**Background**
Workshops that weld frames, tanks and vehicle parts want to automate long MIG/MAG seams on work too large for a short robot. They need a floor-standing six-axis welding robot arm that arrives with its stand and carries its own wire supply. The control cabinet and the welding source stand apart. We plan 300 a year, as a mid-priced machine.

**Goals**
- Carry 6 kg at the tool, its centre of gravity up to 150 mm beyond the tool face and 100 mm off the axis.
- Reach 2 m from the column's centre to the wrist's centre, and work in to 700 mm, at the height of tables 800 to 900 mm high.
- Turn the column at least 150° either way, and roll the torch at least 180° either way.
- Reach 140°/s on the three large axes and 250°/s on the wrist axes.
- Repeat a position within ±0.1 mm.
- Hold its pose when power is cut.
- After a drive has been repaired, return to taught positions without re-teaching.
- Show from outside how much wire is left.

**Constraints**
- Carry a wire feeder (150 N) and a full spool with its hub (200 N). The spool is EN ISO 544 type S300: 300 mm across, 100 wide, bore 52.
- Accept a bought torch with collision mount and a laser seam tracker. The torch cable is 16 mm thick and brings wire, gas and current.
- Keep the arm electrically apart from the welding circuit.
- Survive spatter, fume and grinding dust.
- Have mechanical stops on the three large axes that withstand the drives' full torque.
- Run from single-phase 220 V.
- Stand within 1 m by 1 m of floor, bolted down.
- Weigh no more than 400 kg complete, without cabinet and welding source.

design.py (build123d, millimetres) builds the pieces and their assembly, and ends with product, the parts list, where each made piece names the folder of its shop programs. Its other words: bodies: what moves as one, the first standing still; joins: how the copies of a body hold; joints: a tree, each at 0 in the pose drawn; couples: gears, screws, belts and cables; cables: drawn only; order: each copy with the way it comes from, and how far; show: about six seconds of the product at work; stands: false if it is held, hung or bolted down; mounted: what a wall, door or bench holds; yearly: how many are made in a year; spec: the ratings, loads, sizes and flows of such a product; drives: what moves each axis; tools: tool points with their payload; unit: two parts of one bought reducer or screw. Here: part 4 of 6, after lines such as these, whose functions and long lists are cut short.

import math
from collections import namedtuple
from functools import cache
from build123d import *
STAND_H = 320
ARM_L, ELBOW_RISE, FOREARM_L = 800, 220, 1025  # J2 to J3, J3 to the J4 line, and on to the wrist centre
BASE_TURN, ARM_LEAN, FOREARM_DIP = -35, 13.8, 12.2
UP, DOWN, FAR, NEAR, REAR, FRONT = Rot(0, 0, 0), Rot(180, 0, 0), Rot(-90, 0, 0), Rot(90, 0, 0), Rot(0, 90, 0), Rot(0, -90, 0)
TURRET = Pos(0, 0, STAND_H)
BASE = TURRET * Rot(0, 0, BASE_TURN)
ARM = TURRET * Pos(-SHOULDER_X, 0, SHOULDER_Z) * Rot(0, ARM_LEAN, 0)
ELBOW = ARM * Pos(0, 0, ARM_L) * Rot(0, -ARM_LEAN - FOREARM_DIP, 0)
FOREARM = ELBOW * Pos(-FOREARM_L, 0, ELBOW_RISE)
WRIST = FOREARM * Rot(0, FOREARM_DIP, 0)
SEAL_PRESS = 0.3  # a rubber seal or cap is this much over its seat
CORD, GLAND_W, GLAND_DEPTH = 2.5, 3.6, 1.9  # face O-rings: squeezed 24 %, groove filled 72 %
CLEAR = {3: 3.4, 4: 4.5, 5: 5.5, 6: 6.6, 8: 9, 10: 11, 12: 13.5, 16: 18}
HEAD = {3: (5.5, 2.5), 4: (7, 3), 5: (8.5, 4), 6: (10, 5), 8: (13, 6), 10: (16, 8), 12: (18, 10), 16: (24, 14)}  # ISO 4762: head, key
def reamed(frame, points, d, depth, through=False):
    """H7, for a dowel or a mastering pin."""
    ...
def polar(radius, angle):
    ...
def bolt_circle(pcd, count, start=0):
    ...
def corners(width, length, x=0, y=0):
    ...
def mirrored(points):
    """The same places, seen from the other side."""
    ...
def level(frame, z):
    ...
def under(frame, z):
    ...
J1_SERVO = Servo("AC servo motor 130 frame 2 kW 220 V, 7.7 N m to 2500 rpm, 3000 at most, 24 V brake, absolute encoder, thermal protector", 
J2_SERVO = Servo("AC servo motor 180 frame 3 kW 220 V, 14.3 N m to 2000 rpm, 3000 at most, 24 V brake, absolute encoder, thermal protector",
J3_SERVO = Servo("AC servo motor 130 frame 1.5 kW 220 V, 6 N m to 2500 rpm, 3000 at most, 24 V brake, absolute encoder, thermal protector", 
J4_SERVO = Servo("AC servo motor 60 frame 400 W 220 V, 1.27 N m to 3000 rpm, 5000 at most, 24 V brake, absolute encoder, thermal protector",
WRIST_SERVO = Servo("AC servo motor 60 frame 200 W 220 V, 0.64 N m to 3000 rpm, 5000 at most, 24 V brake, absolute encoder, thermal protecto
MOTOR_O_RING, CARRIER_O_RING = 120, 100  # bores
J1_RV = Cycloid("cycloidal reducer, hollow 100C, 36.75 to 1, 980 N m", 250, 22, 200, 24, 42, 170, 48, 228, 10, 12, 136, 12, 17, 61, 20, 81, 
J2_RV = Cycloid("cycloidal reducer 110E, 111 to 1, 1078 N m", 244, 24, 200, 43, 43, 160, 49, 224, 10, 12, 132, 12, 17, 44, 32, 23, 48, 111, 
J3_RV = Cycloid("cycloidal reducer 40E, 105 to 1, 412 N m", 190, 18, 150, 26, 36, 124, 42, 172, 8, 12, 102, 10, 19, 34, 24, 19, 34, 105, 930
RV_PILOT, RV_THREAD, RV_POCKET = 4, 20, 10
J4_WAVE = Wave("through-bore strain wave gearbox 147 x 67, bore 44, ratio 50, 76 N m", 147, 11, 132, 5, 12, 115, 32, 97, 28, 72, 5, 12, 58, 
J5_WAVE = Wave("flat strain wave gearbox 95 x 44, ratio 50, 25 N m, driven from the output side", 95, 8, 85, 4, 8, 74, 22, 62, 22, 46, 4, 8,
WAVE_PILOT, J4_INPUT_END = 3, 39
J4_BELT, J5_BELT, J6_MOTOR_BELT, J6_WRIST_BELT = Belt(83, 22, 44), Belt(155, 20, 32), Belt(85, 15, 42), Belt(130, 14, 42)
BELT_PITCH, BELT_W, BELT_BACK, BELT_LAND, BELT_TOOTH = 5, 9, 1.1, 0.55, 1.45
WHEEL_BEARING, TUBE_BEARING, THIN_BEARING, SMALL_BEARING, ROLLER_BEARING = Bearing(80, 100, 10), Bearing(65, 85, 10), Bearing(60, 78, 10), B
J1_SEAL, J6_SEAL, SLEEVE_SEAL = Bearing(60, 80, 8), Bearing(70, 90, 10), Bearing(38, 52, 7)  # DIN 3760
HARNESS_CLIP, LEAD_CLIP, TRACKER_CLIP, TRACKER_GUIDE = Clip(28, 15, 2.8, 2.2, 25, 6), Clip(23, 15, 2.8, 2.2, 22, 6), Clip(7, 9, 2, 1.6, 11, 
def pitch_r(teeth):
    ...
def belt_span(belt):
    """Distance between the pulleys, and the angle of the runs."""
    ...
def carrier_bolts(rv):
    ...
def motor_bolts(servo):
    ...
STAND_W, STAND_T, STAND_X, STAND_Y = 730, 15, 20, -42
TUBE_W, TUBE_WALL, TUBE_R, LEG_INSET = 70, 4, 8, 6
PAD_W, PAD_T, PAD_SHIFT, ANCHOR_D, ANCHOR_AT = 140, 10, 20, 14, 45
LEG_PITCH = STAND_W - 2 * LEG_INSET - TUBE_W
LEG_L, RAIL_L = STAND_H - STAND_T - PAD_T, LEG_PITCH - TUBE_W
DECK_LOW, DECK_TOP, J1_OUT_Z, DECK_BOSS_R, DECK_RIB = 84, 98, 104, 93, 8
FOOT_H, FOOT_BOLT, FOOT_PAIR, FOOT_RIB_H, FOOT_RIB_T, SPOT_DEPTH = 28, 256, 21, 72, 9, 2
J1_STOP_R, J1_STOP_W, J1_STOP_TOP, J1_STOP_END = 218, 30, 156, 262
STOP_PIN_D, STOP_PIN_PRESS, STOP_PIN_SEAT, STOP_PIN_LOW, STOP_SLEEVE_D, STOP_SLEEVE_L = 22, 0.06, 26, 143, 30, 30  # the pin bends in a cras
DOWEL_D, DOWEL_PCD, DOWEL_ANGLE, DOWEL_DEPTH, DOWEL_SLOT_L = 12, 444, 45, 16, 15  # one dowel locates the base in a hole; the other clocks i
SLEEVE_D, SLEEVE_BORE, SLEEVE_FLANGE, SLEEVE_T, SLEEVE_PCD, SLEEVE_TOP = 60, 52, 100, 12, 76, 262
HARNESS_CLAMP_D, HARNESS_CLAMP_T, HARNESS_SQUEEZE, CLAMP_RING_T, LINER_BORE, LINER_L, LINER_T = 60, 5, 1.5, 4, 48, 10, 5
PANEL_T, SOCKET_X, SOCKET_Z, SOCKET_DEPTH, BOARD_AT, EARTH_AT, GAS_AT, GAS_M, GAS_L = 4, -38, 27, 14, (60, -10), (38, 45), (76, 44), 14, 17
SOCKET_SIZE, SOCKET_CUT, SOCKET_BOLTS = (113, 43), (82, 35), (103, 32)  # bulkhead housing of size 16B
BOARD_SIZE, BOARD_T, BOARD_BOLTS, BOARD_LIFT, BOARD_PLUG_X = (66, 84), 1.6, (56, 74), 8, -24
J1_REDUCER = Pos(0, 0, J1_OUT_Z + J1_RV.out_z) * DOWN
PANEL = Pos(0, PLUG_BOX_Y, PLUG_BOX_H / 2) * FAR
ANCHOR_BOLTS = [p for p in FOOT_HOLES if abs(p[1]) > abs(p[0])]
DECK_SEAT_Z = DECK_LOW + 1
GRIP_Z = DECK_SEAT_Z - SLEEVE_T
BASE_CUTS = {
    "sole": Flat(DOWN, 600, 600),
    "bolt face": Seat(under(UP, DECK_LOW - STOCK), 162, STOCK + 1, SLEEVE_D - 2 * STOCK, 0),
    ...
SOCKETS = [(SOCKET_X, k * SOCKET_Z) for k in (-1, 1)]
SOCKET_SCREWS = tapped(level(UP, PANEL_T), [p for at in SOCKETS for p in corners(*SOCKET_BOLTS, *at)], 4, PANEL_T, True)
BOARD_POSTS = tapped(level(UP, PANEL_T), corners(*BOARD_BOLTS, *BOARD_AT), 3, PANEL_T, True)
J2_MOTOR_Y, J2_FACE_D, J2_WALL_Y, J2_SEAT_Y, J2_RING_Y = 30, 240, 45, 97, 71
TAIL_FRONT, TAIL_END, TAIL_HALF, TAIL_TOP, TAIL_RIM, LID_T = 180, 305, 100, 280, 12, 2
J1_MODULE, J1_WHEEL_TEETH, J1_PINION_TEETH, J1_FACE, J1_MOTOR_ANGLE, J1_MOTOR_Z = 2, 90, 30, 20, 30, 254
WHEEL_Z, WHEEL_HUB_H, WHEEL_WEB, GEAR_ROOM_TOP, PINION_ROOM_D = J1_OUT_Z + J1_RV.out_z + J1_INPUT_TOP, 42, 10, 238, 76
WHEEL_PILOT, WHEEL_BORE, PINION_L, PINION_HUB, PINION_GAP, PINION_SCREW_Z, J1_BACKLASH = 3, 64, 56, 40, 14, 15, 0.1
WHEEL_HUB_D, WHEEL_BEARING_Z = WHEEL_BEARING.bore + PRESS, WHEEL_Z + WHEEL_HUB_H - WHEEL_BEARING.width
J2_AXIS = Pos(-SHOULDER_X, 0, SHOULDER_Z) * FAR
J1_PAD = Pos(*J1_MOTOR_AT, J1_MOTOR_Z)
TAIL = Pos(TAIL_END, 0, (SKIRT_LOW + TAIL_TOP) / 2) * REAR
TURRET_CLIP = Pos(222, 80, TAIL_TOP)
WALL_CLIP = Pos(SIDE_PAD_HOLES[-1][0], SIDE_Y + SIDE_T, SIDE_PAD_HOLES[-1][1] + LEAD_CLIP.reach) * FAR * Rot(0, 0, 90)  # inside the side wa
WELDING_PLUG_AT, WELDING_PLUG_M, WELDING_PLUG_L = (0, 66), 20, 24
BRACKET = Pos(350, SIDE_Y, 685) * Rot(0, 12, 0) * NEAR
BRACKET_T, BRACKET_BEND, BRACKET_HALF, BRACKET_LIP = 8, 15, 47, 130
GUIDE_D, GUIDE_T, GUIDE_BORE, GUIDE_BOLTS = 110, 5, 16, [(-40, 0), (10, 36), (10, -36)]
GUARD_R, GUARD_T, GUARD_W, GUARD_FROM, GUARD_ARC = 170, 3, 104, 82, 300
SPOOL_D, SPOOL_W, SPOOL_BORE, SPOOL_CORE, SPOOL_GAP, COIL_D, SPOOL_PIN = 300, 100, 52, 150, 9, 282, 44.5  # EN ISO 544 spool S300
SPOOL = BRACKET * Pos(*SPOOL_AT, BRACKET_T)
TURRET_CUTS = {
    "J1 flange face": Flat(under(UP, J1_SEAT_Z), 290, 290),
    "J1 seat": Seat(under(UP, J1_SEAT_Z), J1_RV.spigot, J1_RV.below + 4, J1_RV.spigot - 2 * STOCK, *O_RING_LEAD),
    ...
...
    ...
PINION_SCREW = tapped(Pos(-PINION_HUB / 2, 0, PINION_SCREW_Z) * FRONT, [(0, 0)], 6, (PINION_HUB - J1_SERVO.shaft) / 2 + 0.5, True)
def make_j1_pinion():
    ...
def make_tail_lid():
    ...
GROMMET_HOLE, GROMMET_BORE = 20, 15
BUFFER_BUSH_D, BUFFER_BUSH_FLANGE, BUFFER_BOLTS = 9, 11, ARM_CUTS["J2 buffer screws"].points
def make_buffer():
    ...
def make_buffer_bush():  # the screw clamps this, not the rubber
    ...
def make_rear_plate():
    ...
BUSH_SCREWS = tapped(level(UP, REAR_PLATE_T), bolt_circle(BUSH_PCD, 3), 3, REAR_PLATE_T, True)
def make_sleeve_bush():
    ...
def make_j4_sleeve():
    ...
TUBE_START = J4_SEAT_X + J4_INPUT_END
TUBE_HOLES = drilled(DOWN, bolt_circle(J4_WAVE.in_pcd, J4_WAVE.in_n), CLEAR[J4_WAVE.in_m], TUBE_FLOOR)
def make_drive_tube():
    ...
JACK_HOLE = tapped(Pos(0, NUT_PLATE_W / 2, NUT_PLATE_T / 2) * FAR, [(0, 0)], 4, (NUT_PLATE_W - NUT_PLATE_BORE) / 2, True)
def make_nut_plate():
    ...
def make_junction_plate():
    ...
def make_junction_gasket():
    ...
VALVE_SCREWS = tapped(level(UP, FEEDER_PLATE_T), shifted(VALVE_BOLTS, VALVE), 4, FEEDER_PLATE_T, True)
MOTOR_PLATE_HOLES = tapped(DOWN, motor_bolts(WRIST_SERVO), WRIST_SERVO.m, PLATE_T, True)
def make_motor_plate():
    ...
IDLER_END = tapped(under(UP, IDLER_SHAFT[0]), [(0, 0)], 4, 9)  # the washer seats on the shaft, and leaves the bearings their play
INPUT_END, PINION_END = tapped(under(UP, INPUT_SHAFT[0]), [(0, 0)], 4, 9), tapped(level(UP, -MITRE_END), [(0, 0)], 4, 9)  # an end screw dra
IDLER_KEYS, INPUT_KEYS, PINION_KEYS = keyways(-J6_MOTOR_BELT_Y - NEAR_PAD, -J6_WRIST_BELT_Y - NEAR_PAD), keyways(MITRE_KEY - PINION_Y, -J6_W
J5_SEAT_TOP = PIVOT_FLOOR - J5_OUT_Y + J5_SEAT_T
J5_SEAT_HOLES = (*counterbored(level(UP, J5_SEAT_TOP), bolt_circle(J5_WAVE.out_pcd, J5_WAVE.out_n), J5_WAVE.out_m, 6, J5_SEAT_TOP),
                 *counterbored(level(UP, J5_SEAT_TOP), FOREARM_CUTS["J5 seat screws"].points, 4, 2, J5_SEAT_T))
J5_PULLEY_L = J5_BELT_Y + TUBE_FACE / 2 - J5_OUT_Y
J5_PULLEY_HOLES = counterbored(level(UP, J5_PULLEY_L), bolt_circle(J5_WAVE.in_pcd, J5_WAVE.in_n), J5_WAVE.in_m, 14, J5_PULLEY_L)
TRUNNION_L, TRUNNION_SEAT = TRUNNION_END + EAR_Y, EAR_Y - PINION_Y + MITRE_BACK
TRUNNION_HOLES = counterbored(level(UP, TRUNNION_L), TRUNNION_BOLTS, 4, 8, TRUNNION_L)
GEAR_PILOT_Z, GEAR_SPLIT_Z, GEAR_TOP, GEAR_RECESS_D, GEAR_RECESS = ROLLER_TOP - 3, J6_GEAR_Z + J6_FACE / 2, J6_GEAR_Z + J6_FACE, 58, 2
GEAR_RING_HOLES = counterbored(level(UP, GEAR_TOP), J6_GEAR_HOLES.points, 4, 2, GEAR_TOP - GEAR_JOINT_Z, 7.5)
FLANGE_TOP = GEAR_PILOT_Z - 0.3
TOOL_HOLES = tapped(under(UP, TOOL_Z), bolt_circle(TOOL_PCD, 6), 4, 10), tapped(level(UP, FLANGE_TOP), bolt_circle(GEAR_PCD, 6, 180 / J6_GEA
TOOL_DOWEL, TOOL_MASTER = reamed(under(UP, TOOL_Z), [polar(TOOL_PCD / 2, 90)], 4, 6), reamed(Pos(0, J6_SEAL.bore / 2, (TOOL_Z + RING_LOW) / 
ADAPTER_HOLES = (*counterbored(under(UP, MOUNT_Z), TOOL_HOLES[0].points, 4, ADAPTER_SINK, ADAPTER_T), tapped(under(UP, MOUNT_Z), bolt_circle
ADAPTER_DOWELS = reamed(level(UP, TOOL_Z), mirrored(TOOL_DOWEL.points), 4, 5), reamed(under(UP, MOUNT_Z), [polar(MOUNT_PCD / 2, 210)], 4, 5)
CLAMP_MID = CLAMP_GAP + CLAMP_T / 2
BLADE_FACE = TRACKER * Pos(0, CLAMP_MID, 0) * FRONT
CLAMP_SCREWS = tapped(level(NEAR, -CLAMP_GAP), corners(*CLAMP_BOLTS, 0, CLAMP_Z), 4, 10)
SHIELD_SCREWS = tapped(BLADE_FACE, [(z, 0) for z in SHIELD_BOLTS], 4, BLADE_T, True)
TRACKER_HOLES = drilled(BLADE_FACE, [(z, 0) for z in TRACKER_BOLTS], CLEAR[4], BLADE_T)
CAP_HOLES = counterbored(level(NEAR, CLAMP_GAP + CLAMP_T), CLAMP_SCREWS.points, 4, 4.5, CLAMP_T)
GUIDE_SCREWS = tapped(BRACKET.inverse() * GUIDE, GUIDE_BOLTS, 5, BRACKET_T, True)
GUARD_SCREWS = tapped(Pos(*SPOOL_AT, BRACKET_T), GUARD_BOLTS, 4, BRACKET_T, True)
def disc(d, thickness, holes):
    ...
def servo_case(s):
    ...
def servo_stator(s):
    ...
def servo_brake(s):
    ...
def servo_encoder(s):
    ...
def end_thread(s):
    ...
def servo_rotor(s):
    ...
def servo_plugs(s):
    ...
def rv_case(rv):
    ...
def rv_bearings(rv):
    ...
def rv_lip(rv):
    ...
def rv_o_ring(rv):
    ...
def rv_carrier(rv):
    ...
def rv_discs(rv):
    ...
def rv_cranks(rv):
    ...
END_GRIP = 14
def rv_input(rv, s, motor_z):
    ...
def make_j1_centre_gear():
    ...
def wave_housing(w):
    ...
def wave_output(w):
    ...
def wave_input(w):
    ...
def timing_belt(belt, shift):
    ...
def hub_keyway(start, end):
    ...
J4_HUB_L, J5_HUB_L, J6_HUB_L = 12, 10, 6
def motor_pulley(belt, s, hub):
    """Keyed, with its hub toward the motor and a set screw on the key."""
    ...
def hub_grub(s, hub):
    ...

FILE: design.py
MITRE_CONE = MITRE_MODULE * MITRE_TEETH / math.sqrt(2)
MITRE_FRONT = (1 - MITRE_FACE / MITRE_CONE) * (MITRE_CONE + 1.25 * MITRE_MODULE) / math.sqrt(2)


def make_mitre_gear():  # apex at the origin
    m, cone, back = MITRE_MODULE, MITRE_CONE, MITRE_BACK - MITRE_SHIM
    toe, heel = 1 - MITRE_FACE / cone, lambda h: ((cone + h) / math.sqrt(2), (cone - h) / math.sqrt(2))
    involute = lambda r: math.tan(a := math.acos(min(cone * math.cos(math.radians(20)) / r, 1))) - a
    half = lambda h: (cone + h) * ((math.pi * m / 4 - MITRE_THIN) / cone + involute(cone) - involute(cone + h))
    flank = [(half(h), h) for h in (-1.5 * m, -0.8 * m, -0.4 * m, 0, 0.5 * m, 0.95 * m)]
    section = lambda k: Face(Wire.make_polygon([(k * heel(h)[0], k * t, k * heel(h)[1]) for t, h in flank + [(-t, h) for t, h in flank[::-1]]]))
    root, bore = heel(-1.25 * m), SMALL_BEARING.bore / 2
    with BuildPart() as tooth:
        loft([section(toe), section(1)], ruled=True)
    with BuildPart() as gear:
        turned([(bore, MITRE_FRONT), (toe * root[0], MITRE_FRONT), root, (MITRE_HUB / 2 + 1, root[1] + 1.7), (MITRE_HUB / 2, root[1] + 1.7), (MITRE_HUB / 2, back), (bore, back)])
        with PolarLocations(0, MITRE_TEETH):
            add(tooth.part)
        hub_keyway(0, MITRE_BACK)
    return gear.part


def ball_ring(b, inner):
    """One ring of a bearing; the outer one carries the row of balls or rollers."""
    mid, ball, w = (b.bore + b.od) / 4, (b.od - b.bore) / 8, b.width
    with BuildPart() as ring:
        turned(rectangle(*((b.bore / 2, mid - 0.55 * ball) if inner else (mid + 0.55 * ball, b.od / 2)), 0, w, 0.3))
        with Locations((0, 0, w / 2)):
            Torus(mid, ball + 0.03 * inner, mode=Mode.SUBTRACT if inner else Mode.ADD)
    return ring.part


def shaft_seal(b):
    r, h, w = b.bore / 2, (b.od + SEAL_PRESS - b.bore) / 2, b.width
    ring = [(0.93, 0), (1, 0.1), (1, 0.9), (0.93, 1), (0.76, 1), (0.72, 0.28)]
    lip = [(0.3, 0.28), (0.36, 0.8), (0.23, 0.95), (0, 0.72), (0.2, 0.28), (0.22, 0)]
    return round_piece([(r + a * h, k * w) for a, k in ring] + [(r + a * w, k * w) for a, k in lip])


def hexagon(across, start, end, frame=UP, mode=Mode.ADD):
    prism(bolt_circle(across / math.cos(math.radians(30)), 6), frame, start, end, mode=mode)


@cache
def cap_screw(m, length):
    head, key = HEAD[m]
    with BuildPart() as screw:
        turned([(0, -length), (m / 2 - 0.4, -length), (m / 2, 0.4 - length), (m / 2, 0), (head / 2, 0), (head / 2, 0.9 * m), (0.45 * head, m), (0, m)])
        hexagon(key, 0.45 * m, m, mode=Mode.SUBTRACT)
    return screw.part


def dowel(d, length):
    r, end = d / 2, d / 10
    return round_piece([(0, 0), (r - end, 0), (r, end), (r, length - end), (r - end, length), (0, length)])


def set_screw(m, length):
    with BuildPart() as screw:
        turned([(0, -length), (m / 2 - 0.5, -length), (m / 2, 0.5 - length), (m / 2, 0), (0, 0)])
        hexagon(m / 2, -0.45 * m, 0, mode=Mode.SUBTRACT)
    return screw.part


def nut(m, across, height):
    with BuildPart() as piece:
        hexagon(across, 0, height)
        Hole(m / 2)
    return piece.part


def make_jack_screw():
    with BuildPart() as screw:
        hexagon(7, 0, 2.8)
        rod(4, -20, 0)
    return screw.part


def make_standoff():
    with BuildPart() as post:
        hexagon(5.5, 0, BOARD_LIFT)
        rod(3, -PANEL_T, 0)
        rod(3, 2, BOARD_LIFT, mode=Mode.SUBTRACT)
    return post.part


def socket_housing(columns):  # four rows of pins
    with BuildPart() as socket:
        prism(centred(*SOCKET_SIZE, 4), UP, 0, 4)
        prism(centred(93, SOCKET_SIZE[1], 5), UP, 4, 28)
        prism(centred(SOCKET_CUT[0] - 4, SOCKET_CUT[1] - 2, 2), UP, -SOCKET_DEPTH, 0)
        prism(centred(*SOCKET_CUT, 2), UP, 12, 28, mode=Mode.SUBTRACT)
        bores([(70 * (i / (columns - 1) - 0.5), 7 * k - 10.5) for i in range(columns) for k in range(4)], 20 / columns, 12, 24, mode=Mode.ADD)
        bores(corners(*SOCKET_BOLTS), CLEAR[4], 0, 4)
    return socket.part


def make_grommet():
    r, bore = GROMMET_HOLE / 2, GROMMET_BORE / 2
    return round_piece([(bore, -LID_T - 2, 0.4), (r + 2.5, -LID_T - 2, 0.8), (r + 2.5, -LID_T, 0.8), (r, -LID_T), (r, 0), (r + 2.5, 0, 0.8), (r + 2.5, 2, 0.8), (bore, 2, 0.4)])


def bulkhead(m, length, across, bore):
    with BuildPart() as union:
        hexagon(across, 0, 10)
        rod(m, -length, 0)
        rod(bore, -length if bore < 10 else 0, 10, mode=Mode.SUBTRACT)
    return union.part


def gland_outlet(g):
    return Pos(-g.elbow, 0, g.height) * (FRONT if g.elbow else UP)


def cable_gland(g):  # drawn tight, with cap nut and sealing insert as one with the body
    with BuildPart() as gland:
        rod(g.m, -GLAND_THREAD, g.height - 6)
        hexagon(g.across, 0, 4)
        if g.elbow:
            turned([(0, 4), (g.m / 2 + 1, 4), (g.m / 2 + 1, g.height + g.m / 2 + 1, 8), (0, g.height + g.m / 2 + 1)])
        turned([(0, -22), (g.m / 2 - 0.5, -22), (g.m / 2 - 0.5, 0, 3), (0, 0)], gland_outlet(g))
        hexagon(g.across, -14, -4, gland_outlet(g) * Rot(0, 0, 30))
        for d, x, y in g.cables:
            rod(d, -GLAND_THREAD, g.height + d / 2, Pos(x, y), Mode.SUBTRACT)
            rod(d - 0.02, -g.elbow - 0.1, 0, gland_outlet(g) * Pos(x, y), Mode.SUBTRACT)
    return gland.part


def make_lead_plug():  # plug and socket, latched
    with BuildPart() as pair:
        prism(centred(*LEAD_PLUG_SIZE, 1), UP, 0, LEAD_PLUG_L)
        block(0, LEAD_PLUG_SIZE[0] / 2 + 3, -2, 2, LEAD_PLUG_L / 3, LEAD_PLUG_L - 2)  # latch
    return pair.part


def end_washer():
    return disc(12, 1, [([(0, 0)], 4.3)])


LOCK_WASHER_T, WASHER_T = 0.7, 1.6
TAG_T, TAG_W, TAG_L, TAG_D, TAG_BORE, TAG_BARREL = 1.7, 10, 18, 5.5, 3.8, 8


def washer(d, thickness):
    """For an M6 screw."""
    return disc(d, thickness, [([(0, 0)], 6.4)])


def make_earth_tag():
    barrel, crimp = level(UP, TAG_D / 2) * REAR, TAG_L - TAG_BARREL
    with BuildPart() as tag:
        rod(TAG_W, 0, TAG_T)
        block(-0.1, TAG_W / 2 + 0.1, -TAG_W / 2, TAG_W / 2, 0, TAG_T)
        rod(6.4, 0, TAG_T, mode=Mode.SUBTRACT)
        for x, width, height, corner in ((TAG_W / 2, TAG_W, TAG_T, 0.2 * TAG_T), (crimp, TAG_D, TAG_D, TAG_D / 2 - 0.02)):  # the palm opens into the tube
            with BuildSketch(Plane.YZ.offset(x)), Locations((0, height / 2)):
                RectangleRounded(width, height, corner)
        loft()
        rod(TAG_D, crimp, TAG_L, barrel)
        rod(TAG_BORE, crimp, TAG_L, barrel, Mode.SUBTRACT)
        rod(1.6, TAG_D / 2, TAG_D + 1, Pos(crimp + 1.3, 0), Mode.SUBTRACT)
    return tag.part


def p_clip(c):
    axis, half = level(UP, c.d / 2 + c.band) * FAR, c.width / 2
    with BuildPart() as clip:
        rod(c.d + 2 * c.band - 0.2, -half, half, axis)
        prism([(-1, -half), (c.reach + half, -half, 0.8 * half), (c.reach + half, half, 0.8 * half), (-1, half)], UP, 0, c.leg)
        rod(c.d, -c.width, c.width, axis, Mode.SUBTRACT)
        bores([(c.reach, 0)], c.m + 0.4, 0, c.leg)
    return clip.part


def o_ring(bore):
    with BuildPart() as ring:
        Torus((bore + CORD) / 2, CORD / 2)
    return ring.part


def make_plug_block():
    with BuildPart() as frame:
        prism(centred(*PLUG_BLOCK_SIZE, 3), UP, 0, PLUG_BLOCK_T)
        with Locations((0, 0, PLUG_BLOCK_T)), GridLocations(PLUG_BLOCK_SIZE[0] / 6, 0, 5, 1):  # between the six inserts
            Box(1, PLUG_BLOCK_SIZE[1], 4, mode=Mode.SUBTRACT)
        bores(PLUG_BLOCK_BOLTS, CLEAR[4], 0, PLUG_BLOCK_T)
    return frame.part


def blind_plug(d, depth):
    r = (d + SEAL_PRESS) / 2
    return round_piece([(0, 1.5), (d / 2 + 1.5, 1.5), (d / 2 + 1.5, 0), (r, 0), (r, 1 - depth), (r - 0.7, -depth), (0, -depth)])


def make_spool_axle():
    top = SPOOL_GAP + SPOOL_W
    return round_piece([(0, -BRACKET_T - 18), (8, -BRACKET_T - 18), (8, GUARD_T), (30, GUARD_T), (30, 6), (10, 6), (10, top + 11.3), (17, top + 11.3), (17, top + 19, 3), (0, top + 19)])


def make_spool_hub():
    top = SPOOL_GAP + SPOOL_W
    with BuildPart() as hub:
        turned([(10.3, 6.3), (55, 6.3), (55, SPOOL_GAP), (SPOOL_BORE / 2 - 0.3, SPOOL_GAP), (SPOOL_BORE / 2 - 0.3, top - 6), (25, top - 6), (25, top + 11), (10.3, top + 11)])
        bores([(SPOOL_PIN, 0)], 9, SPOOL_GAP, SPOOL_GAP + 12, mode=Mode.ADD)
    return hub.part


def make_spool_nut():
    with BuildPart() as star:
        prism([(*polar(44 if k % 2 else 32, 22.5 * k), 5) for k in range(16)], UP, 0, 11)
        Hole(25)
    return star.part


def make_spool():
    r, core, t = SPOOL_D / 2, SPOOL_CORE / 2, 4
    with BuildPart() as reel:
        turned([(SPOOL_BORE / 2, 0), (r, 0), (r, t), (core + t, t), (core + t, SPOOL_W - 2 * t), (r, SPOOL_W - 2 * t), (r, SPOOL_W), (r - t, SPOOL_W), (r - t, SPOOL_W - t), (core + t, SPOOL_W - t), (core + t, SPOOL_W), (core, SPOOL_W),
                (core, 14), (SPOOL_BORE / 2 + t, 14), (SPOOL_BORE / 2 + t, SPOOL_W), (SPOOL_BORE / 2, SPOOL_W)])
        with Locations((0, 0, SPOOL_W - t / 2 - 1)), PolarLocations((r + core) / 2, 24):  # ribs on the flange
            Box(r - core - 2, 2, t)
        with Locations((0, 0, SPOOL_W / 2)), PolarLocations((core + SPOOL_BORE / 2) / 2 + 2, 6, 30):  # spokes
            Box(core - SPOOL_BORE / 2, 3, SPOOL_W - 12)
        bores([(SPOOL_PIN, 0)], 10, 0, 14)
    return reel.part


def make_wire_coil():
    return round_piece(rectangle(SPOOL_CORE / 2 + 4, COIL_D / 2, 4, SPOOL_W - 8))


def make_conduit_fitting():
    return round_piece([(2, -30), (6, -30), (6, -15), (8, -15), (8, 0), (14, 0), (14, 14), (12, 14), (12, 48), (9, 52), (2, 52)])


FEEDER_FACE, FEEDER_BACK = -18, 12


def make_feeder_body():
    with BuildPart() as body:
        prism([(-80, 42, 24), (78, 42, 24), (78, 136, 8), (-80, 128, 8)], NEAR, -FEEDER_BACK, -FEEDER_FACE)
        prism([(-72, 50, 18), (70, 50, 18), (70, 104, 4), (-72, 104, 4)], NEAR, -FEEDER_FACE - 5, -FEEDER_FACE, mode=Mode.SUBTRACT)
        for side in (-1, 1):  # pressure arms with their rolls
            prism([(8 + 8 * side, 110, 4), (8 + 62 * side, 112, 4), (8 + 58 * side, 134, 4), (8 + 8 * side, 140, 6)], NEAR, -FEEDER_FACE - 2, -FEEDER_FACE + 5)
        bores([(-24, 121), (43, 120)], 17, -FEEDER_FACE, -FEEDER_FACE + 11, NEAR, Mode.ADD)
        bores([(-46, 60), (36, 58), (-62, 76), (56, 74)], 11, -FEEDER_FACE - 5, -FEEDER_FACE - 1, NEAR, Mode.ADD)
        bores([(-33, 86), (35, 85)], 38, -FEEDER_FACE - 5, -FEEDER_FACE + 4, NEAR, Mode.ADD)  # drive rolls
        for x in (-60, 70):
            rod(7, 125, 146, Pos(x, -8))
        prism(centred(104, 60, 6), Pos(0, 8), 0, 10)  # foot
        block(-34, 46, -6, FEEDER_BACK - 2, 10, 44)
        bores(FEEDER_BOLTS, 6, 0, 10)
    return body.part


def make_feeder_motor():
    with BuildPart() as motor:
        turned([(0, FEEDER_BACK), (74, FEEDER_BACK, 4), (74, 48, 10), (30, 54), (30, 66, 4), (0, 66)], Pos(-8, 0, 100) * FAR)
    return motor.part


def make_feeder_knobs():
    with BuildPart() as knobs:
        for x, z in ((-33, 86), (35, 85)):
            turned([(0, 4), (15, 4), (14, 30, 4), (0, 30)], Pos(x, FEEDER_FACE, z) * NEAR)
        for x in (-60, 70):
            turned([(0, 146), (8, 146), (8, 158), (11, 160), (10, 186, 3), (0, 186)], Pos(x, -8))
        turned([(0, 78), (12, 78), (13, 100), (9, 112), (8, 134), (0, 134)], level(UP, FEEDER_H) * REAR)  # inlet
    return knobs.part


def make_feeder_outlet():
    with BuildPart() as outlet:
        turned([(0, 80), (7, 80), (7, 100), (13, 100), (13, 128), (10, 128), (10, 150), (0, 150)], level(UP, FEEDER_H) * FRONT)
        block(-124, -104, -5, 5, FEEDER_H, FEEDER_H + 24)  # lug for the welding current
    return outlet.part


def make_valve_body():
    with BuildPart() as valve:
        prism(centred(24, 34, 3), UP, 0, 30)
        rod(12, -VALVE_PORT, VALVE_PORT, level(UP, VALVE_PORT_Z) * FAR)
        prism(centred(48, 16, 3), UP, 0, 3)
        bores(VALVE_BOLTS, CLEAR[4], 0, 3)
    return valve.part


def make_valve_coil():
    return round_piece([(0, 30), (14, 30), (14, 66, 3), (5, 66), (5, 72), (0, 72)])


def make_collision_mount():
    low = MOUNT_Z - MOUNT_L
    seams = [(r, MOUNT_Z - z - k) for z in (28, 45) for r, k in ((46, 0), (45.4, 0.6), (46, 1.2))]
    return round_piece([(0, MOUNT_Z + 4), (TOOL_BORE / 2 - 0.1, MOUNT_Z + 4), (TOOL_BORE / 2 - 0.1, MOUNT_Z), (39, MOUNT_Z), (39, MOUNT_Z - 12), (46, MOUNT_Z - 24, 4), *seams, (46, low, 2), (0, low)],
                       *counterbored(under(UP, low), ADAPTER_HOLES[2].points, 4, MOUNT_SINK, MOUNT_L), reamed(level(UP, MOUNT_Z), mirrored(ADAPTER_DOWELS[1].points), 4, 6))


def make_mount_boot():
    top = MOUNT_Z - MOUNT_L
    return round_piece([(0, top), (29.5, top), (29.5, top - 6), (24, top - 11), (28, top - 15), (23, top - 19), (26, top - 22), (0, top - 22)])


def make_mount_collet():
    top = MOUNT_Z - MOUNT_L - 22
    return round_piece([(0, top), (25, top), (25, top - 7), (22, top - 8), (22, top - 14), (19, top - 15), (19, top - 21), (0, top - 21)])


def make_torch_neck():
    bend = Pos(NECK_BEND_R, 0, NECK_BEND_Z)
    with BuildPart() as neck:
        hexagon(25, MOUNT_Z - MOUNT_L - 43, NECK_TOP + 22)
        rod(24, NECK_TOP + 22, NECK_TOP + 18)
        hexagon(25, NECK_TOP + 18, NECK_TOP)
        rod(10, 0, 20, level(UP, NECK_TOP + 34) * REAR)
        rod(NECK_D, NECK_TOP, NECK_BEND_Z)
        with BuildSketch(Plane.XY.offset(NECK_BEND_Z)):
            Circle(NECK_D / 2)
        revolve(axis=Axis(bend.position, (0, -1, 0)), revolution_arc=NECK_ANGLE)
        turned([(0, 0), (NECK_D / 2, 0), (NECK_D / 2, 8 - NECK_RUN), (10.5, 8 - NECK_RUN), (10.5, -NECK_RUN), (0, -NECK_RUN)], NOZZLE)
    return neck.part


NOZZLE = Pos(NECK_BEND_R, 0, NECK_BEND_Z) * Rot(0, -NECK_ANGLE, 0) * Pos(-NECK_BEND_R, 0, 0)


def make_torch_nozzle():
    r, end = NOZZLE_D / 2, -NECK_RUN - NOZZLE_L
    with BuildPart() as nozzle:  # gas nozzle, contact tip and the wire's end
        turned([(0, -NECK_RUN), (r, -NECK_RUN), (r, end + 26), (9, end), (7.5, end), (7.5, end + 22), (3, end + 22), (3, end), (0.6, end), (0.6, end - 18), (0, end - 18)], NOZZLE)
    return nozzle.part


def make_tracker():
    with BuildPart() as tracker:
        prism([(*p, 3) if p[0] < -5 else p for p in TRACKER_LINE], NEAR, -TRACKER_T / 2, TRACKER_T / 2)
        for side in (NEAR, Pos(0, TRACKER_T - 1, 0) * NEAR):  # joint of the lower case
            prism(rectangle(-96, -8, 60, 62), side, TRACKER_T / 2 - 1, TRACKER_T / 2, mode=Mode.SUBTRACT)
        for x in (-84, -20):  # its two screws
            turned(rectangle(3, 4.5, TRACKER_T / 2 - 1, TRACKER_T / 2), Pos(x, 0, 53) * NEAR, Mode.SUBTRACT)
            hexagon(2.5, TRACKER_T / 2 - 1.5, TRACKER_T / 2, Pos(x, 0, 53) * NEAR, Mode.SUBTRACT)
        turned([(0, 92), (8, 92), (8, 120), (9, 121), (9, 134), (6.5, 135), (6.5, 150), (0, 150)], Pos(-92, 0))  # plug, with its locking ring
        prism(centred(60, 22, 3), Pos(-50, 0), 0, 2, mode=Mode.SUBTRACT)  # window of laser and camera
        bores([(z, CLAMP_MID) for z in TRACKER_BOLTS], 4, 0, 9, FRONT)
    return tracker.part


# ================================================================ places
ARM_J3 = ARM * Pos(0, 0, ARM_L) * FAR
J1_CASE, J1_CARRIER = TURRET * J1_REDUCER, BASE * J1_REDUCER
J1_DRIVE = TURRET * J1_PAD * Rot(0, 0, -90) * DOWN
J1_ROTOR = TURRET * J1_PAD * Rot(0, 0, J1_MOTOR_ANGLE + 180) * DOWN
J2_DRIVE, J2_CASE, J2_CARRIER = level(TURRET * J2_AXIS, J2_MOTOR_Y), level(TURRET * J2_AXIS, J2_SEAT_Y), level(ARM * FAR, J2_SEAT_Y)
J3_DRIVE, J3_CASE, J3_CARRIER = level(ELBOW * FAR, J3_MOTOR_Y) * Rot(0, 0, 180), level(ELBOW * FAR, J3_SEAT_Y) * Rot(0, 0, 180), level(ARM_J3, J3_SEAT_Y)
J4_DRIVE, J4_CASE = ELBOW * J4_MOTOR, under(ELBOW * J4_AXIS, J4_SEAT_X)
J5_DRIVE, J5_CASE, J5_OUTPUT = FOREARM * J5_MOTOR, level(WRIST * FAR, J5_FLANGE_Y), level(FOREARM * FAR, J5_FLANGE_Y)
J6_DRIVE, J6_IDLER, J6_INPUT, J6_PINION = FOREARM * J6_MOTOR, FOREARM * IDLER, WRIST * NEAR, WRIST * PINION_AXIS
EXTENSION, REAR_PLATE, BOARD = FOREARM * FLANGE, level(ELBOW * J4_AXIS, BARREL_END), under(BASE * PANEL * Pos(*BOARD_AT), -BOARD_LIFT)
NUT_PLATE, TRUNNION, J5_SEAT = level(J4_DRIVE, BELT_FLOOR_X - J4_MOTOR_X), level(J6_INPUT, -EAR_Y), level(FOREARM * FAR, J5_OUT_Y)
JACK = NUT_PLATE * JACK_HOLE.frame
HUB = TURRET * SPOOL
STAND_MID = BASE * Pos(STAND_X, STAND_Y, -STAND_H)
STAND_SIDES = [STAND_MID * Rot(0, 0, a) for a in (0, 90, 180, 270)]


Loop = namedtuple("Loop", "belt small large shift small_turn")


def belt_places(belt, frame, small, large, groove=0):
    """Belt and pulleys for two axes in the frame's plane, in mesh with a groove of the large pulley at that angle."""
    (span, slant), turn = belt_span(belt), math.degrees(math.atan2(large[1] - small[1], large[0] - small[0]))
    shift = (span * math.cos(slant) + pitch_r(belt.large) * (slant + math.radians(90 + turn - groove))) % BELT_PITCH
    small_turn = turn + 90 + math.degrees(slant - shift / pitch_r(belt.small))
    return Loop(*[frame * Pos(*at) * Rot(0, 0, angle) for at, angle in ((small, turn), (small, small_turn), (large, groove))], shift, small_turn)


J4_LOOP = belt_places(J4_BELT, level(ELBOW * J4_AXIS, J4_BELT_X), (0, J4_MOTOR_Y), (0, 0))
J5_LOOP = belt_places(J5_BELT, level(FOREARM * FAR, J5_BELT_Y), (J5_MOTOR_X, -MOTOR_Z), (0, 0))
J6_LOOP_2 = belt_places(J6_WRIST_BELT, level(FOREARM * NEAR, -J6_WRIST_BELT_Y), (IDLER_X, IDLER_Z), (0, 0), 180 / MITRE_TEETH - FOREARM_DIP)
J6_LOOP_1 = belt_places(J6_MOTOR_BELT, level(FOREARM * NEAR, -J6_MOTOR_BELT_Y), (J6_MOTOR_X, MOTOR_Z), (IDLER_X, IDLER_Z), J6_LOOP_2.small_turn)
DRIVE_TUBE, J5_PULLEY = level(J4_LOOP.large, TUBE_START - J4_BELT_X), level(J5_LOOP.large, J5_OUT_Y - J5_BELT_Y)
J4_ROTOR, J5_ROTOR, J6_ROTOR = level(J4_LOOP.small, J4_MOTOR_X - J4_BELT_X), level(J5_LOOP.small, FAR_PAD - J5_BELT_Y), level(J6_LOOP_1.small, NEAR_PAD + J6_MOTOR_BELT_Y)
J4_INPUT, J5_INPUT = under(DRIVE_TUBE, -J4_INPUT_END), level(J5_PULLEY, -J5_WAVE.out_z)
J6_IDLER_SHAFT, J6_INPUT_SHAFT = level(J6_LOOP_2.small, NEAR_PAD + J6_WRIST_BELT_Y), level(J6_LOOP_2.large, J6_WRIST_BELT_Y)
MITRES = J6_PINION * DOWN, level(J6_INPUT_SHAFT, -PINION_Y)
KEYS = [shaft * keyway.frame for shaft, own in ((J6_PINION, PINION_KEYS), (J6_INPUT_SHAFT, INPUT_KEYS), (J6_IDLER_SHAFT, IDLER_KEYS)) for keyway in own]
O_RINGS = [level(frame, CORD / 2 - GLAND_DEPTH) for frame in (TURRET * J1_PAD, J2_DRIVE * DOWN, J3_DRIVE * DOWN, level(BASE, J1_OUT_Z), under(BASE, DECK_SEAT_Z))]
GREASE_PORTS = ((TURRET, TURRET_CUTS["J1 grease ports"], 0), (TURRET, TURRET_CUTS["J2 grease port"], 1), (ARM, ARM_CUTS["J2 grease port"], 0), (ARM, ARM_CUTS["J3 grease port"], 0),
                (ELBOW, ELBOW_CUTS["J3 grease port"], 1), (BASE, BASE_CUTS["drain"], 0), (WRIST, WRIST_CUTS["grease ports"], 1))  # with how far the plug lies under the face
GREASE_PLUGS = [link * ports.frame * Pos(*at, -sunk) for link, ports, sunk in GREASE_PORTS for at in ports.points]
CLIPS = TURRET * TURRET_CLIP, *[ARM * clip for clip in ARM_CLIPS]
FAR_COVER = level(FOREARM * FAR, SIDE_HALF)

GLANDS = [ELBOW * JUNCTION_PLATE * Pos(*at, LID_T) for at in JUNCTION_OUTLETS]
LEAD_PLUGS = [FOREARM * Pos(*at, LEAD_PLUG_Z) for at in LEAD_HOLES]
STOP_PIN = TURRET * Pos(-J1_STOP_R, 0, STOP_PIN_LOW)
J6_GEARS = [WRIST * Rot(0, 0, 180 / J6_GEAR_TEETH + side * math.degrees(J6_SET / (J6_MODULE * J6_GEAR_TEETH / 2))) for side in (-1, 1)]
EARTH_POINTS = BASE * PANEL * Pos(*EARTH_AT) * DOWN * Rot(0, 0, 180), BASE * BASE_CUTS["earth screw"].frame, ARM * ARM_EARTH
GAS_INLET, WELDING_PLUG = BASE * PANEL * Pos(*GAS_AT, PANEL_T), TURRET * TAIL * Pos(*WELDING_PLUG_AT, LID_T)
SMALL_BEARINGS = [level(J6_PINION, LOW_BEARING_Z), level(J6_PINION, -MITRE_BACK - SMALL_BEARING.width), level(TRUNNION, TRUNNION_SEAT), level(TRUNNION, TRUNNION_L - SMALL_BEARING.width),
                  level(J6_IDLER, PLATE_T - SMALL_BEARING.width), level(J6_IDLER, -SEAT_BOSS_L)]
TUBE_BEARING_AT, THIN_BEARING_AT = level(ELBOW * J4_AXIS, BELT_FLOOR_X - TUBE_BEARING.width), level(J6_INPUT, TRUNNION_BEARING)

# ---------------------------------------------------------------- screws: the body, the face that the thread begins in, the clamped thickness
# All are grade 12.9 and go in with thread locker, as do the set screws; earth screws go in dry, on bare metal
Screws = namedtuple("Screws", "body frame points m grip length")


def into(body, link, holes, grip, length):
    return Screws(body, link * holes.frame, holes.points, holes.d, grip, length)


def carrier_screws(body, frame, rv, grip, length):
    return Screws(body, level(frame, rv.out_z), carrier_bolts(rv), rv.out_m, grip, length)


SCREWS = {
    "anchor": Screws("frame", level(BASE, -STAND_T), ANCHOR_BOLTS, 16, STAND_T + FOOT_H - SPOT_DEPTH, 60),
    "J1 carrier": carrier_screws("frame", J1_CARRIER, J1_RV, J1_OUT_Z - DECK_SEAT_Z, 35),
    "J1 sleeve": into("frame", BASE, BASE_CUTS["sleeve screws"], SLEEVE_T + CLAMP_RING_T, 25),
    "panel": into("frame", BASE, BASE_CUTS["panel screws"], PANEL_T, 12),
    "sockets": into("frame", BASE * PANEL, SOCKET_SCREWS, 4, 8),
    "panel earth": Screws("frame", under(EARTH_POINTS[0], TAG_T), [(0, 0)], 6, TAG_T + PANEL_T + LOCK_WASHER_T, 12),
    "base earth": into("frame", BASE, BASE_CUTS["earth screw"], TAG_T + LOCK_WASHER_T, 10),
    "board": Screws("frame", BOARD, corners(*BOARD_BOLTS), 3, BOARD_T, 6),
    "J1 wheel": Screws("J1 input", level(TURRET, WHEEL_Z), WHEEL_BOLTS, 5, WHEEL_WEB, 16),
    "J1 case": into("turret", TURRET, TURRET_CUTS["J1 case screws"], J1_RV.flange_t, 40),
    "J1 motor": into("turret", TURRET, TURRET_CUTS["J1 motor screws"], J1_SERVO.flange, 25),
    "tail": into("turret", TURRET, TURRET_CUTS["tail screws"], LID_T, 10),
    "turret clip": into("turret", TURRET, TURRET_CUTS["clip screw"], HARNESS_CLIP.leg, 10),
    "wall clip": Screws("turret", TURRET * WALL_CLIP, [(LEAD_CLIP.reach, 0)], LEAD_CLIP.m, LEAD_CLIP.leg, 10),
    "J2 case": into("turret", TURRET, TURRET_CUTS["J2 case screws"], J2_RV.flange_t, 40),
    "J2 motor": into("turret", TURRET, TURRET_CUTS["J2 motor screws"], J2_SERVO.flange, 30),
    "bracket": into("turret", TURRET, TURRET_CUTS["bracket screws"], BRACKET_T, 20),
    "guide": into("turret", TURRET * BRACKET, GUIDE_SCREWS, GUIDE_T, 12),
    "guard": into("turret", TURRET * BRACKET, GUARD_SCREWS, GUARD_T, 10),
    "J2 input": Screws("J2 rotor", level(J2_DRIVE, J2_SERVO.reach), [(0, 0)], end_thread(J2_SERVO), END_GRIP, 30),
    "J2 carrier": carrier_screws("lower arm", J2_CARRIER, J2_RV, ARM_HUBS[0].boss - ARM_HUBS[0].near - RV_PILOT, 35),
    "J3 carrier": carrier_screws("lower arm", J3_CARRIER, J3_RV, ARM_HUBS[1].boss - ARM_HUBS[1].near - RV_PILOT, 35),
    "J2 buffer": into("lower arm", ARM, ARM_CUTS["J2 buffer screws"], BUFFER_FLOOR, 30),
    "J3 buffer": into("lower arm", ARM, ARM_CUTS["J3 buffer screws"], BUFFER_FLOOR, 30),
    "J2 clip": into("lower arm", ARM, ARM_CUTS["J2 clip screw"], HARNESS_CLIP.leg, 10),
    "J3 clip": into("lower arm", ARM, ARM_CUTS["J3 clip screw"], HARNESS_CLIP.leg, 10),
    "arm earth": into("lower arm", ARM, ARM_CUTS["earth screw"], TAG_T + LOCK_WASHER_T, 10),
    "J3 case": into("elbow", ELBOW, ELBOW_CUTS["J3 case screws"], J3_RV.flange_t, 35),
    "J3 motor": into("elbow", ELBOW, ELBOW_CUTS["J3 motor screws"], J3_SERVO.flange, 25),
    "J3 input": Screws("J3 rotor", level(J3_DRIVE, J3_SERVO.reach), [(0, 0)], end_thread(J3_SERVO), END_GRIP, 30),
    "J4 case": into("elbow", ELBOW, ELBOW_CUTS["J4 case screws"], J4_WAVE.flange_t, 20),
    "J4 motor": Screws("elbow", NUT_PLATE * DOWN, motor_bolts(J4_SERVO), J4_SERVO.m, J4_SERVO.flange + BELT_FLOOR_X - J4_MOTOR_X, 25),
    "rear plate": into("elbow", ELBOW, ELBOW_CUTS["rear screws"], REAR_PLATE_T, 12),
    "bush": into("elbow", REAR_PLATE, BUSH_SCREWS, BUSH_T, 8),
    "plug block": into("elbow", ELBOW, ELBOW_CUTS["plug block screws"], PLUG_BLOCK_T, 25),
    "junction": into("elbow", ELBOW, ELBOW_CUTS["junction screws"], GASKET_SET + LID_T, 12),
    "shelf": into("elbow", ELBOW, ELBOW_CUTS["shelf screws"], FEEDER_PLATE_T + WASHER_T, 20),
    "feeder": Screws("elbow", ELBOW * FEEDER * DOWN, mirrored(FEEDER_BOLTS), 6, FEEDER_PLATE_T + WASHER_T, 20),
    "valve": into("elbow", level(ELBOW, SHELF_Z), VALVE_SCREWS, 3, 12),
    "drive tube": Screws("J4 input", DRIVE_TUBE, TUBE_HOLES.points, J4_WAVE.in_m, TUBE_FLOOR, 12),
    "extension": Screws("forearm", level(J4_CASE, J4_WAVE.out_z), bolt_circle(J4_WAVE.out_pcd, J4_WAVE.out_n), J4_WAVE.out_m, EXTENSION_WEB, 20),
    "forearm": Screws("forearm", EXTENSION * DOWN, FLANGE_BOLTS, 8, FLANGE_END - FLANGE_FRONT, 45),
    "J5 output": Screws("forearm", J5_SEAT, J5_SEAT_HOLES[0].points, J5_WAVE.out_m, J5_SEAT_TOP - J5_SEAT_HOLES[1].depth, 25),
    "J5 seat": into("forearm", FOREARM, FOREARM_CUTS["J5 seat screws"], J5_SEAT_T - J5_SEAT_HOLES[3].depth, 12),
    "J5 motor": into("forearm", J5_DRIVE, MOTOR_PLATE_HOLES, WRIST_SERVO.flange, 12),
    "J6 motor": into("forearm", J6_DRIVE, MOTOR_PLATE_HOLES, WRIST_SERVO.flange, 12),
    "J5 plate": into("forearm", FOREARM, FOREARM_CUTS["J5 plate screws"], PLATE_T, 12),
    "J6 plate": into("forearm", FOREARM, FOREARM_CUTS["J6 plate screws"], PLATE_T, 12),
    "idler seat": into("forearm", FOREARM, FOREARM_CUTS["idler screws"], PLATE_T, 12),
    "near cover": into("forearm", FOREARM, FOREARM_CUTS["near cover screws"], COVER_LIP, 12),
    "far cover": into("forearm", FOREARM, FOREARM_CUTS["far cover screws"], COVER_LIP, 12),
    "cover clips": into("forearm", FAR_COVER, COVER_CLIP_SCREWS, TRACKER_CLIP.leg, 8),
    "idler end": into("J6 idler", J6_IDLER, IDLER_END, 1, 8),
    "pinion end": into("J6 pinion", J6_PINION, PINION_END, MITRE_END - MITRE_FRONT + 1, 8),
    "input end": into("J6 input", J6_INPUT_SHAFT, INPUT_END, MITRE_END - MITRE_FRONT + 1, 8),
    "J5 pulley": Screws("J5 input", J5_PULLEY, J5_PULLEY_HOLES[0].points, J5_WAVE.in_m, J5_PULLEY_L - J5_PULLEY_HOLES[1].depth, 30),
    "J5 case": into("wrist", WRIST, WRIST_CUTS["J5 case screws"], J5_WAVE.flange_t, 16),
    "trunnion": into("wrist", WRIST, WRIST_CUTS["trunnion screws"], TRUNNION_L - TRUNNION_HOLES[1].depth, 25),
    "ring": into("wrist", WRIST, WRIST_CUTS["ring screws"], DRUM_LOW - RING_LOW - RING_SINK, 30),
    "J6 gear": into("flange", WRIST, TOOL_HOLES[1], GEAR_TOP - GEAR_RING_HOLES[1].depth - FLANGE_TOP, 20),
    "adapter": into("flange", WRIST, TOOL_HOLES[0], ADAPTER_T - ADAPTER_SINK, 16),
    "mount": into("flange", WRIST, ADAPTER_HOLES[2], MOUNT_L - MOUNT_SINK, 60),
    "clamp": into("flange", WRIST, CLAMP_SCREWS, 2 * CLAMP_GAP + CLAMP_T - CAP_HOLES[1].depth, 20),
    "shield": into("flange", WRIST, SHIELD_SCREWS, SHIELD_T, 10),
    "tracker": Screws("flange", WRIST * BLADE_FACE * DOWN, TRACKER_HOLES.points, 4, BLADE_T, 16),
}


def screws(m, length):
    return [s.frame * Pos(x, y, s.grip) * cap_screw(m, length) for s in SCREWS.values() if (s.m, s.length) == (m, length) for x, y in s.points]


def screw_names(key):
    sets, own = list(SCREWS.values()), SCREWS[key]
    before = sum(len(s.points) for s in sets[:list(SCREWS).index(key)] if (s.m, s.length) == (own.m, own.length))
    return [f"Screw M{own.m}x{own.length}-{before + k + 1}" for k in range(len(own.points))]


def dowels_in(link, holes, sunk):
    return [link * holes.frame * Pos(*at, -sunk) for at in holes.points]


BASE_PINS, FOREARM_PIN = dowels_in(level(BASE, -STAND_T), STAND_DOWELS, STAND_T), dowels_in(EXTENSION, extension_holes()[2], 8)[0]
TOOL_PINS = dowels_in(WRIST, TOOL_DOWEL, 5.5) + dowels_in(WRIST, ADAPTER_DOWELS[1], 4.5)


def copies(shape, *places):
    return [place * shape for place in places]


if __name__ == "__main__":
    assembly = Compound(children=[
        level(BASE, -STAND_T) * make_stand_top(),  # Stand top-1
        *copies(make_stand_leg(), *[side * Pos(LEG_PITCH / 2, LEG_PITCH / 2, PAD_T) for side in STAND_SIDES]),  # Stand leg
        *copies(make_stand_rail(), *[side * Pos(-RAIL_L / 2, LEG_PITCH / 2, STAND_H - STAND_T - TUBE_W / 2) * REAR for side in STAND_SIDES]),  # Stand rail
        *copies(make_stand_foot(), *[side * Pos(LEG_PITCH / 2 + PAD_SHIFT, LEG_PITCH / 2 + PAD_SHIFT) for side in STAND_SIDES]),  # Stand foot
        BASE * make_base(),  # Base-1
        *copies(dowel(DOWEL_D, 30), *BASE_PINS),  # Base dowel
        *copies(nut(16, 24, 14.8), *[under(BASE * Pos(*at), -STAND_T) for at in ANCHOR_BOLTS]),  # Anchor nut
        BASE * PANEL * make_panel(),  # Connector panel-1
        BASE * PANEL * Pos(*SOCKETS[0], PANEL_T) * socket_housing(10),  # Signal socket-1
        BASE * PANEL * Pos(*SOCKETS[1], PANEL_T) * socket_housing(8),  # Power socket-1
        *copies(washer(11, LOCK_WASHER_T), under(EARTH_POINTS[0], -PANEL_T), *[level(at, TAG_T) for at in EARTH_POINTS[1:]]),  # Earth washer
        *copies(make_earth_tag(), *EARTH_POINTS),  # Earth tag
        level(EARTH_POINTS[0], TAG_T) * nut(6, 10, 5.2),  # Earth nut-1
        GAS_INLET * bulkhead(GAS_M, GAS_L, 17, 6),  # Gas inlet-1
        under(GAS_INLET, -PANEL_T) * nut(GAS_M, 21, 7),  # Gas inlet nut-1
        *copies(make_standoff(), *[BASE * PANEL * Pos(*at) * DOWN for at in BOARD_POSTS.points]),  # Standoff
        BOARD * make_battery_board(),  # Battery board-1
        level(BASE, DECK_SEAT_Z) * make_j1_sleeve(),  # J1 sleeve-1
        *copies(make_harness_clamp(), *[level(BASE, GRIP_Z + k * HARNESS_CLAMP_T - (k + 1) * HARNESS_SQUEEZE / 3) for k in (1, 0)]),  # Harness clamp
        under(BASE, GRIP_Z) * make_clamp_ring(),  # Clamp ring-1
        level(BASE, SLEEVE_TOP) * make_sleeve_liner(),  # Sleeve liner-1
        J1_CASE * rv_case(J1_RV),  # J1 reducer case-1
        J1_CASE * rv_bearings(J1_RV),  # J1 reducer bearings-1
        J1_CASE * rv_lip(J1_RV),  # J1 reducer lip-1
        J1_CASE * rv_o_ring(J1_RV),  # J1 reducer O-ring-1
        J1_CARRIER * rv_carrier(J1_RV),  # J1 reducer carrier-1
        J1_CARRIER * rv_discs(J1_RV),  # J1 reducer discs-1
        J1_CARRIER * rv_cranks(J1_RV),  # J1 reducer cranks-1
        J1_CASE * make_j1_centre_gear(),  # J1 reducer input-1
        level(TURRET, WHEEL_Z) * make_j1_wheel(),  # J1 wheel-1
        level(TURRET, WHEEL_BEARING_Z) * ball_ring(WHEEL_BEARING, True),  # Wheel bearing inner ring-1
        level(TURRET, WHEEL_BEARING_Z) * ball_ring(WHEEL_BEARING, False),  # Wheel bearing outer ring-1
        TURRET * make_turret(),  # Turret-1
        STOP_PIN * make_stop_pin(),  # J1 stop pin-1
        STOP_PIN * disc(STOP_SLEEVE_D, STOP_SLEEVE_L, [([(0, 0)], STOP_PIN_D - 0.5)]),  # J1 stop sleeve-1
        under(TURRET, J1_MOTOR_Z) * shaft_seal(J1_SEAL),  # J1 oil seal-1
        J1_DRIVE * servo_case(J1_SERVO),  # J1 motor case-1
        J1_DRIVE * servo_stator(J1_SERVO),  # J1 motor stator-1
        J1_DRIVE * servo_brake(J1_SERVO),  # J1 motor brake-1
        J1_DRIVE * servo_encoder(J1_SERVO),  # J1 motor encoder-1
        J1_ROTOR * servo_rotor(J1_SERVO),  # J1 motor rotor-1
        J1_DRIVE * servo_plugs(J1_SERVO),  # J1 motor plugs-1
        level(J1_ROTOR, PINION_GAP) * make_j1_pinion(),  # J1 pinion-1
        level(level(J1_ROTOR, PINION_GAP) * PINION_SCREW.frame, 8 - (PINION_HUB - J1_SERVO.shaft) / 2) * set_screw(6, 8),  # Pinion set screw-1
        TURRET * TAIL * make_tail_lid(),  # Cable box lid-1
        WELDING_PLUG * bulkhead(WELDING_PLUG_M, WELDING_PLUG_L, 28, 13),  # Welding plug-1
        under(WELDING_PLUG, -LID_T) * nut(WELDING_PLUG_M, 30, 10),  # Welding plug nut-1
        J2_CASE * rv_case(J2_RV),  # J2 reducer case-1
        J2_CASE * rv_bearings(J2_RV),  # J2 reducer bearings-1
        J2_CASE * rv_lip(J2_RV),  # J2 reducer lip-1
        J2_CASE * rv_o_ring(J2_RV),  # J2 reducer O-ring-1
        J2_CARRIER * rv_carrier(J2_RV),  # J2 reducer carrier-1
        J2_CARRIER * rv_discs(J2_RV),  # J2 reducer discs-1
        J2_CARRIER * rv_cranks(J2_RV),  # J2 reducer cranks-1
        J2_CASE * rv_input(J2_RV, J2_SERVO, J2_MOTOR_Y - J2_SEAT_Y),  # J2 reducer input-1
        J2_DRIVE * servo_case(J2_SERVO),  # J2 motor case-1
        J2_DRIVE * servo_stator(J2_SERVO),  # J2 motor stator-1
        J2_DRIVE * servo_brake(J2_SERVO),  # J2 motor brake-1
        J2_DRIVE * servo_encoder(J2_SERVO),  # J2 motor encoder-1
        J2_DRIVE * servo_rotor(J2_SERVO),  # J2 motor rotor-1
        J2_DRIVE * servo_plugs(J2_SERVO),  # J2 motor plugs-1
        ARM * make_lower_arm(),  # Lower arm-1
        *copies(make_buffer(), *[ARM * pad for pad in BUFFERS]),  # Buffer
        *copies(dowel(BUFFER_PIN_D, BUFFER_PIN_L), *[level(ARM * pad, -BUFFER_PIN_SEAT) for pad in BUFFERS]),  # Buffer pin
        *copies(make_buffer_bush(), *[ARM * pad * Pos(*at) for pad in BUFFERS for at in BUFFER_BOLTS]),  # Buffer bush
        *copies(set_screw(10, 8), *GREASE_PLUGS),  # Grease plug
        *copies(o_ring(MOTOR_O_RING), *O_RINGS[:3]),  # Motor O-ring
        O_RINGS[3] * o_ring(CARRIER_O_RING),  # Carrier O-ring-1
        O_RINGS[4] * o_ring(SLEEVE_D),  # Sleeve O-ring-1
        *copies(p_clip(HARNESS_CLIP), *CLIPS),  # Harness clip
        TURRET * WALL_CLIP * p_clip(LEAD_CLIP),  # Motor lead clip-1
        J3_CASE * rv_case(J3_RV),  # J3 reducer case-1
        J3_CASE * rv_bearings(J3_RV),  # J3 reducer bearings-1
        J3_CASE * rv_lip(J3_RV),  # J3 reducer lip-1
        J3_CASE * rv_o_ring(J3_RV),  # J3 reducer O-ring-1
        J3_CARRIER * rv_carrier(J3_RV),  # J3 reducer carrier-1
        J3_CARRIER * rv_discs(J3_RV),  # J3 reducer discs-1
        J3_CARRIER * rv_cranks(J3_RV),  # J3 reducer cranks-1
        J3_CASE * rv_input(J3_RV, J3_SERVO, J3_MOTOR_Y - J3_SEAT_Y),  # J3 reducer input-1
        J3_DRIVE * servo_case(J3_SERVO),  # J3 motor case-1
        J3_DRIVE * servo_stator(J3_SERVO),  # J3 motor stator-1
        J3_DRIVE * servo_brake(J3_SERVO),  # J3 motor brake-1
        J3_DRIVE * servo_encoder(J3_SERVO),  # J3 motor encoder-1
        J3_DRIVE * servo_rotor(J3_SERVO),  # J3 motor rotor-1
        J3_DRIVE * servo_plugs(J3_SERVO),  # J3 motor plugs-1
        ELBOW * make_elbow(),  # Elbow housing-1
        ELBOW * PORT_CLAMP * make_port_clamp(),  # Port clamp-1
        ELBOW * LEAD_CLAMP * make_j3_lead_clamp(),  # J3 lead clamp-1
        ELBOW * PLUG_BLOCK * make_plug_block(),  # Plug block-1
        ELBOW * JUNCTION_PLATE * make_junction_plate(),  # Junction plate-1

        level(ELBOW * JUNCTION_RIM, (GASKET_SET - GASKET_T) / 2) * make_junction_gasket(),  # Junction gasket-1
        GLANDS[0] * cable_gland(WRIST_GLAND),  # Wrist lead gland-1
        under(GLANDS[0], -LID_T) * nut(WRIST_GLAND.m, 38, 5),  # Wrist lead gland nut-1
        GLANDS[1] * cable_gland(J4_GLAND),  # J4 lead gland-1
        under(GLANDS[1], -LID_T) * nut(J4_GLAND.m, 24, 4),  # J4 lead gland nut-1
        level(TURRET * TAIL, LID_T) * make_grommet(),  # Grommet-1
        J4_CASE * wave_housing(J4_WAVE),  # J4 reducer housing-1
        J4_CASE * wave_output(J4_WAVE),  # J4 reducer output-1
        J4_INPUT * wave_input(J4_WAVE),  # J4 reducer input-1
        DRIVE_TUBE * make_drive_tube(),  # J4 drive tube-1
        TUBE_BEARING_AT * ball_ring(TUBE_BEARING, True),  # Tube bearing inner ring-1
        TUBE_BEARING_AT * ball_ring(TUBE_BEARING, False),  # Tube bearing outer ring-1
        J4_DRIVE * servo_case(J4_SERVO),  # J4 motor case-1
        J4_DRIVE * servo_stator(J4_SERVO),  # J4 motor stator-1
        J4_DRIVE * servo_brake(J4_SERVO),  # J4 motor brake-1
        J4_DRIVE * servo_encoder(J4_SERVO),  # J4 motor encoder-1
        J4_ROTOR * servo_rotor(J4_SERVO),  # J4 motor rotor-1
        NUT_PLATE * make_nut_plate(),  # J4 nut plate-1
        level(JACK, JACK_Y - J4_MOTOR_Y - NUT_PLATE_W / 2 - 2.8) * make_jack_screw(),  # Jack screw-1
        JACK * nut(4, 7, 3.2),  # Jack nut-1
        J4_LOOP.belt * timing_belt(J4_BELT, J4_LOOP.shift),  # J4 belt-1
        J4_LOOP.small * motor_pulley(J4_BELT, J4_SERVO, J4_HUB_L),  # J4 motor pulley-1
        J4_LOOP.small * hub_grub(J4_SERVO, J4_HUB_L),  # J4 motor pulley screw-1
        REAR_PLATE * make_rear_plate(),  # Rear plate-1
        level(REAR_PLATE, REAR_PLATE_T) * make_sleeve_bush(),  # Sleeve bush-1
        EXTENSION * make_extension(),  # Extension-1
        level(EXTENSION, EXTENSION_SEAT - J4_SLEEVE_SEAT) * make_j4_sleeve(),  # J4 sleeve-1
        FOREARM * make_forearm(),  # Forearm-1
        FOREARM_PIN * dowel(6, 16),  # Forearm dowel-1
        *copies(blind_plug(ACCESS_D, BOX_WALL), *[FOREARM * FOREARM_CUTS["access holes"].frame * Pos(*at) for at in FOREARM_CUTS["access holes"].points]),  # Access plug
        *copies(make_wrist_lead_clamp(), *[FOREARM * Pos(*at, LEAD_CLAMP_Z) for at in LEAD_HOLES]),  # Wrist lead clamp
        *copies(make_lead_plug(), *LEAD_PLUGS),  # Wrist lead plug
        level(FOREARM * NEAR, SIDE_HALF) * make_near_cover(),  # Near cover-1
        FAR_COVER * make_far_cover(),  # Far cover-1
        FAR_COVER * TRACKER_CLIPS[0][1] * p_clip(TRACKER_GUIDE),  # Tracker lead guide-1
        FAR_COVER * TRACKER_CLIPS[1][1] * p_clip(TRACKER_CLIP),  # Tracker lead clip-1
        *copies(servo_case(WRIST_SERVO), *[FOREARM * motor * turn for motor, turn in WRIST_MOTORS]),  # Wrist motor case
        *copies(servo_stator(WRIST_SERVO), J5_DRIVE, J6_DRIVE),  # Wrist motor stator
        *copies(servo_brake(WRIST_SERVO), J5_DRIVE, J6_DRIVE),  # Wrist motor brake
        *copies(servo_encoder(WRIST_SERVO), J5_DRIVE, J6_DRIVE),  # Wrist motor encoder
        *copies(servo_rotor(WRIST_SERVO), J5_ROTOR, J6_ROTOR),  # Wrist motor rotor
        *copies(make_motor_plate(), J5_DRIVE, J6_DRIVE),  # Motor plate
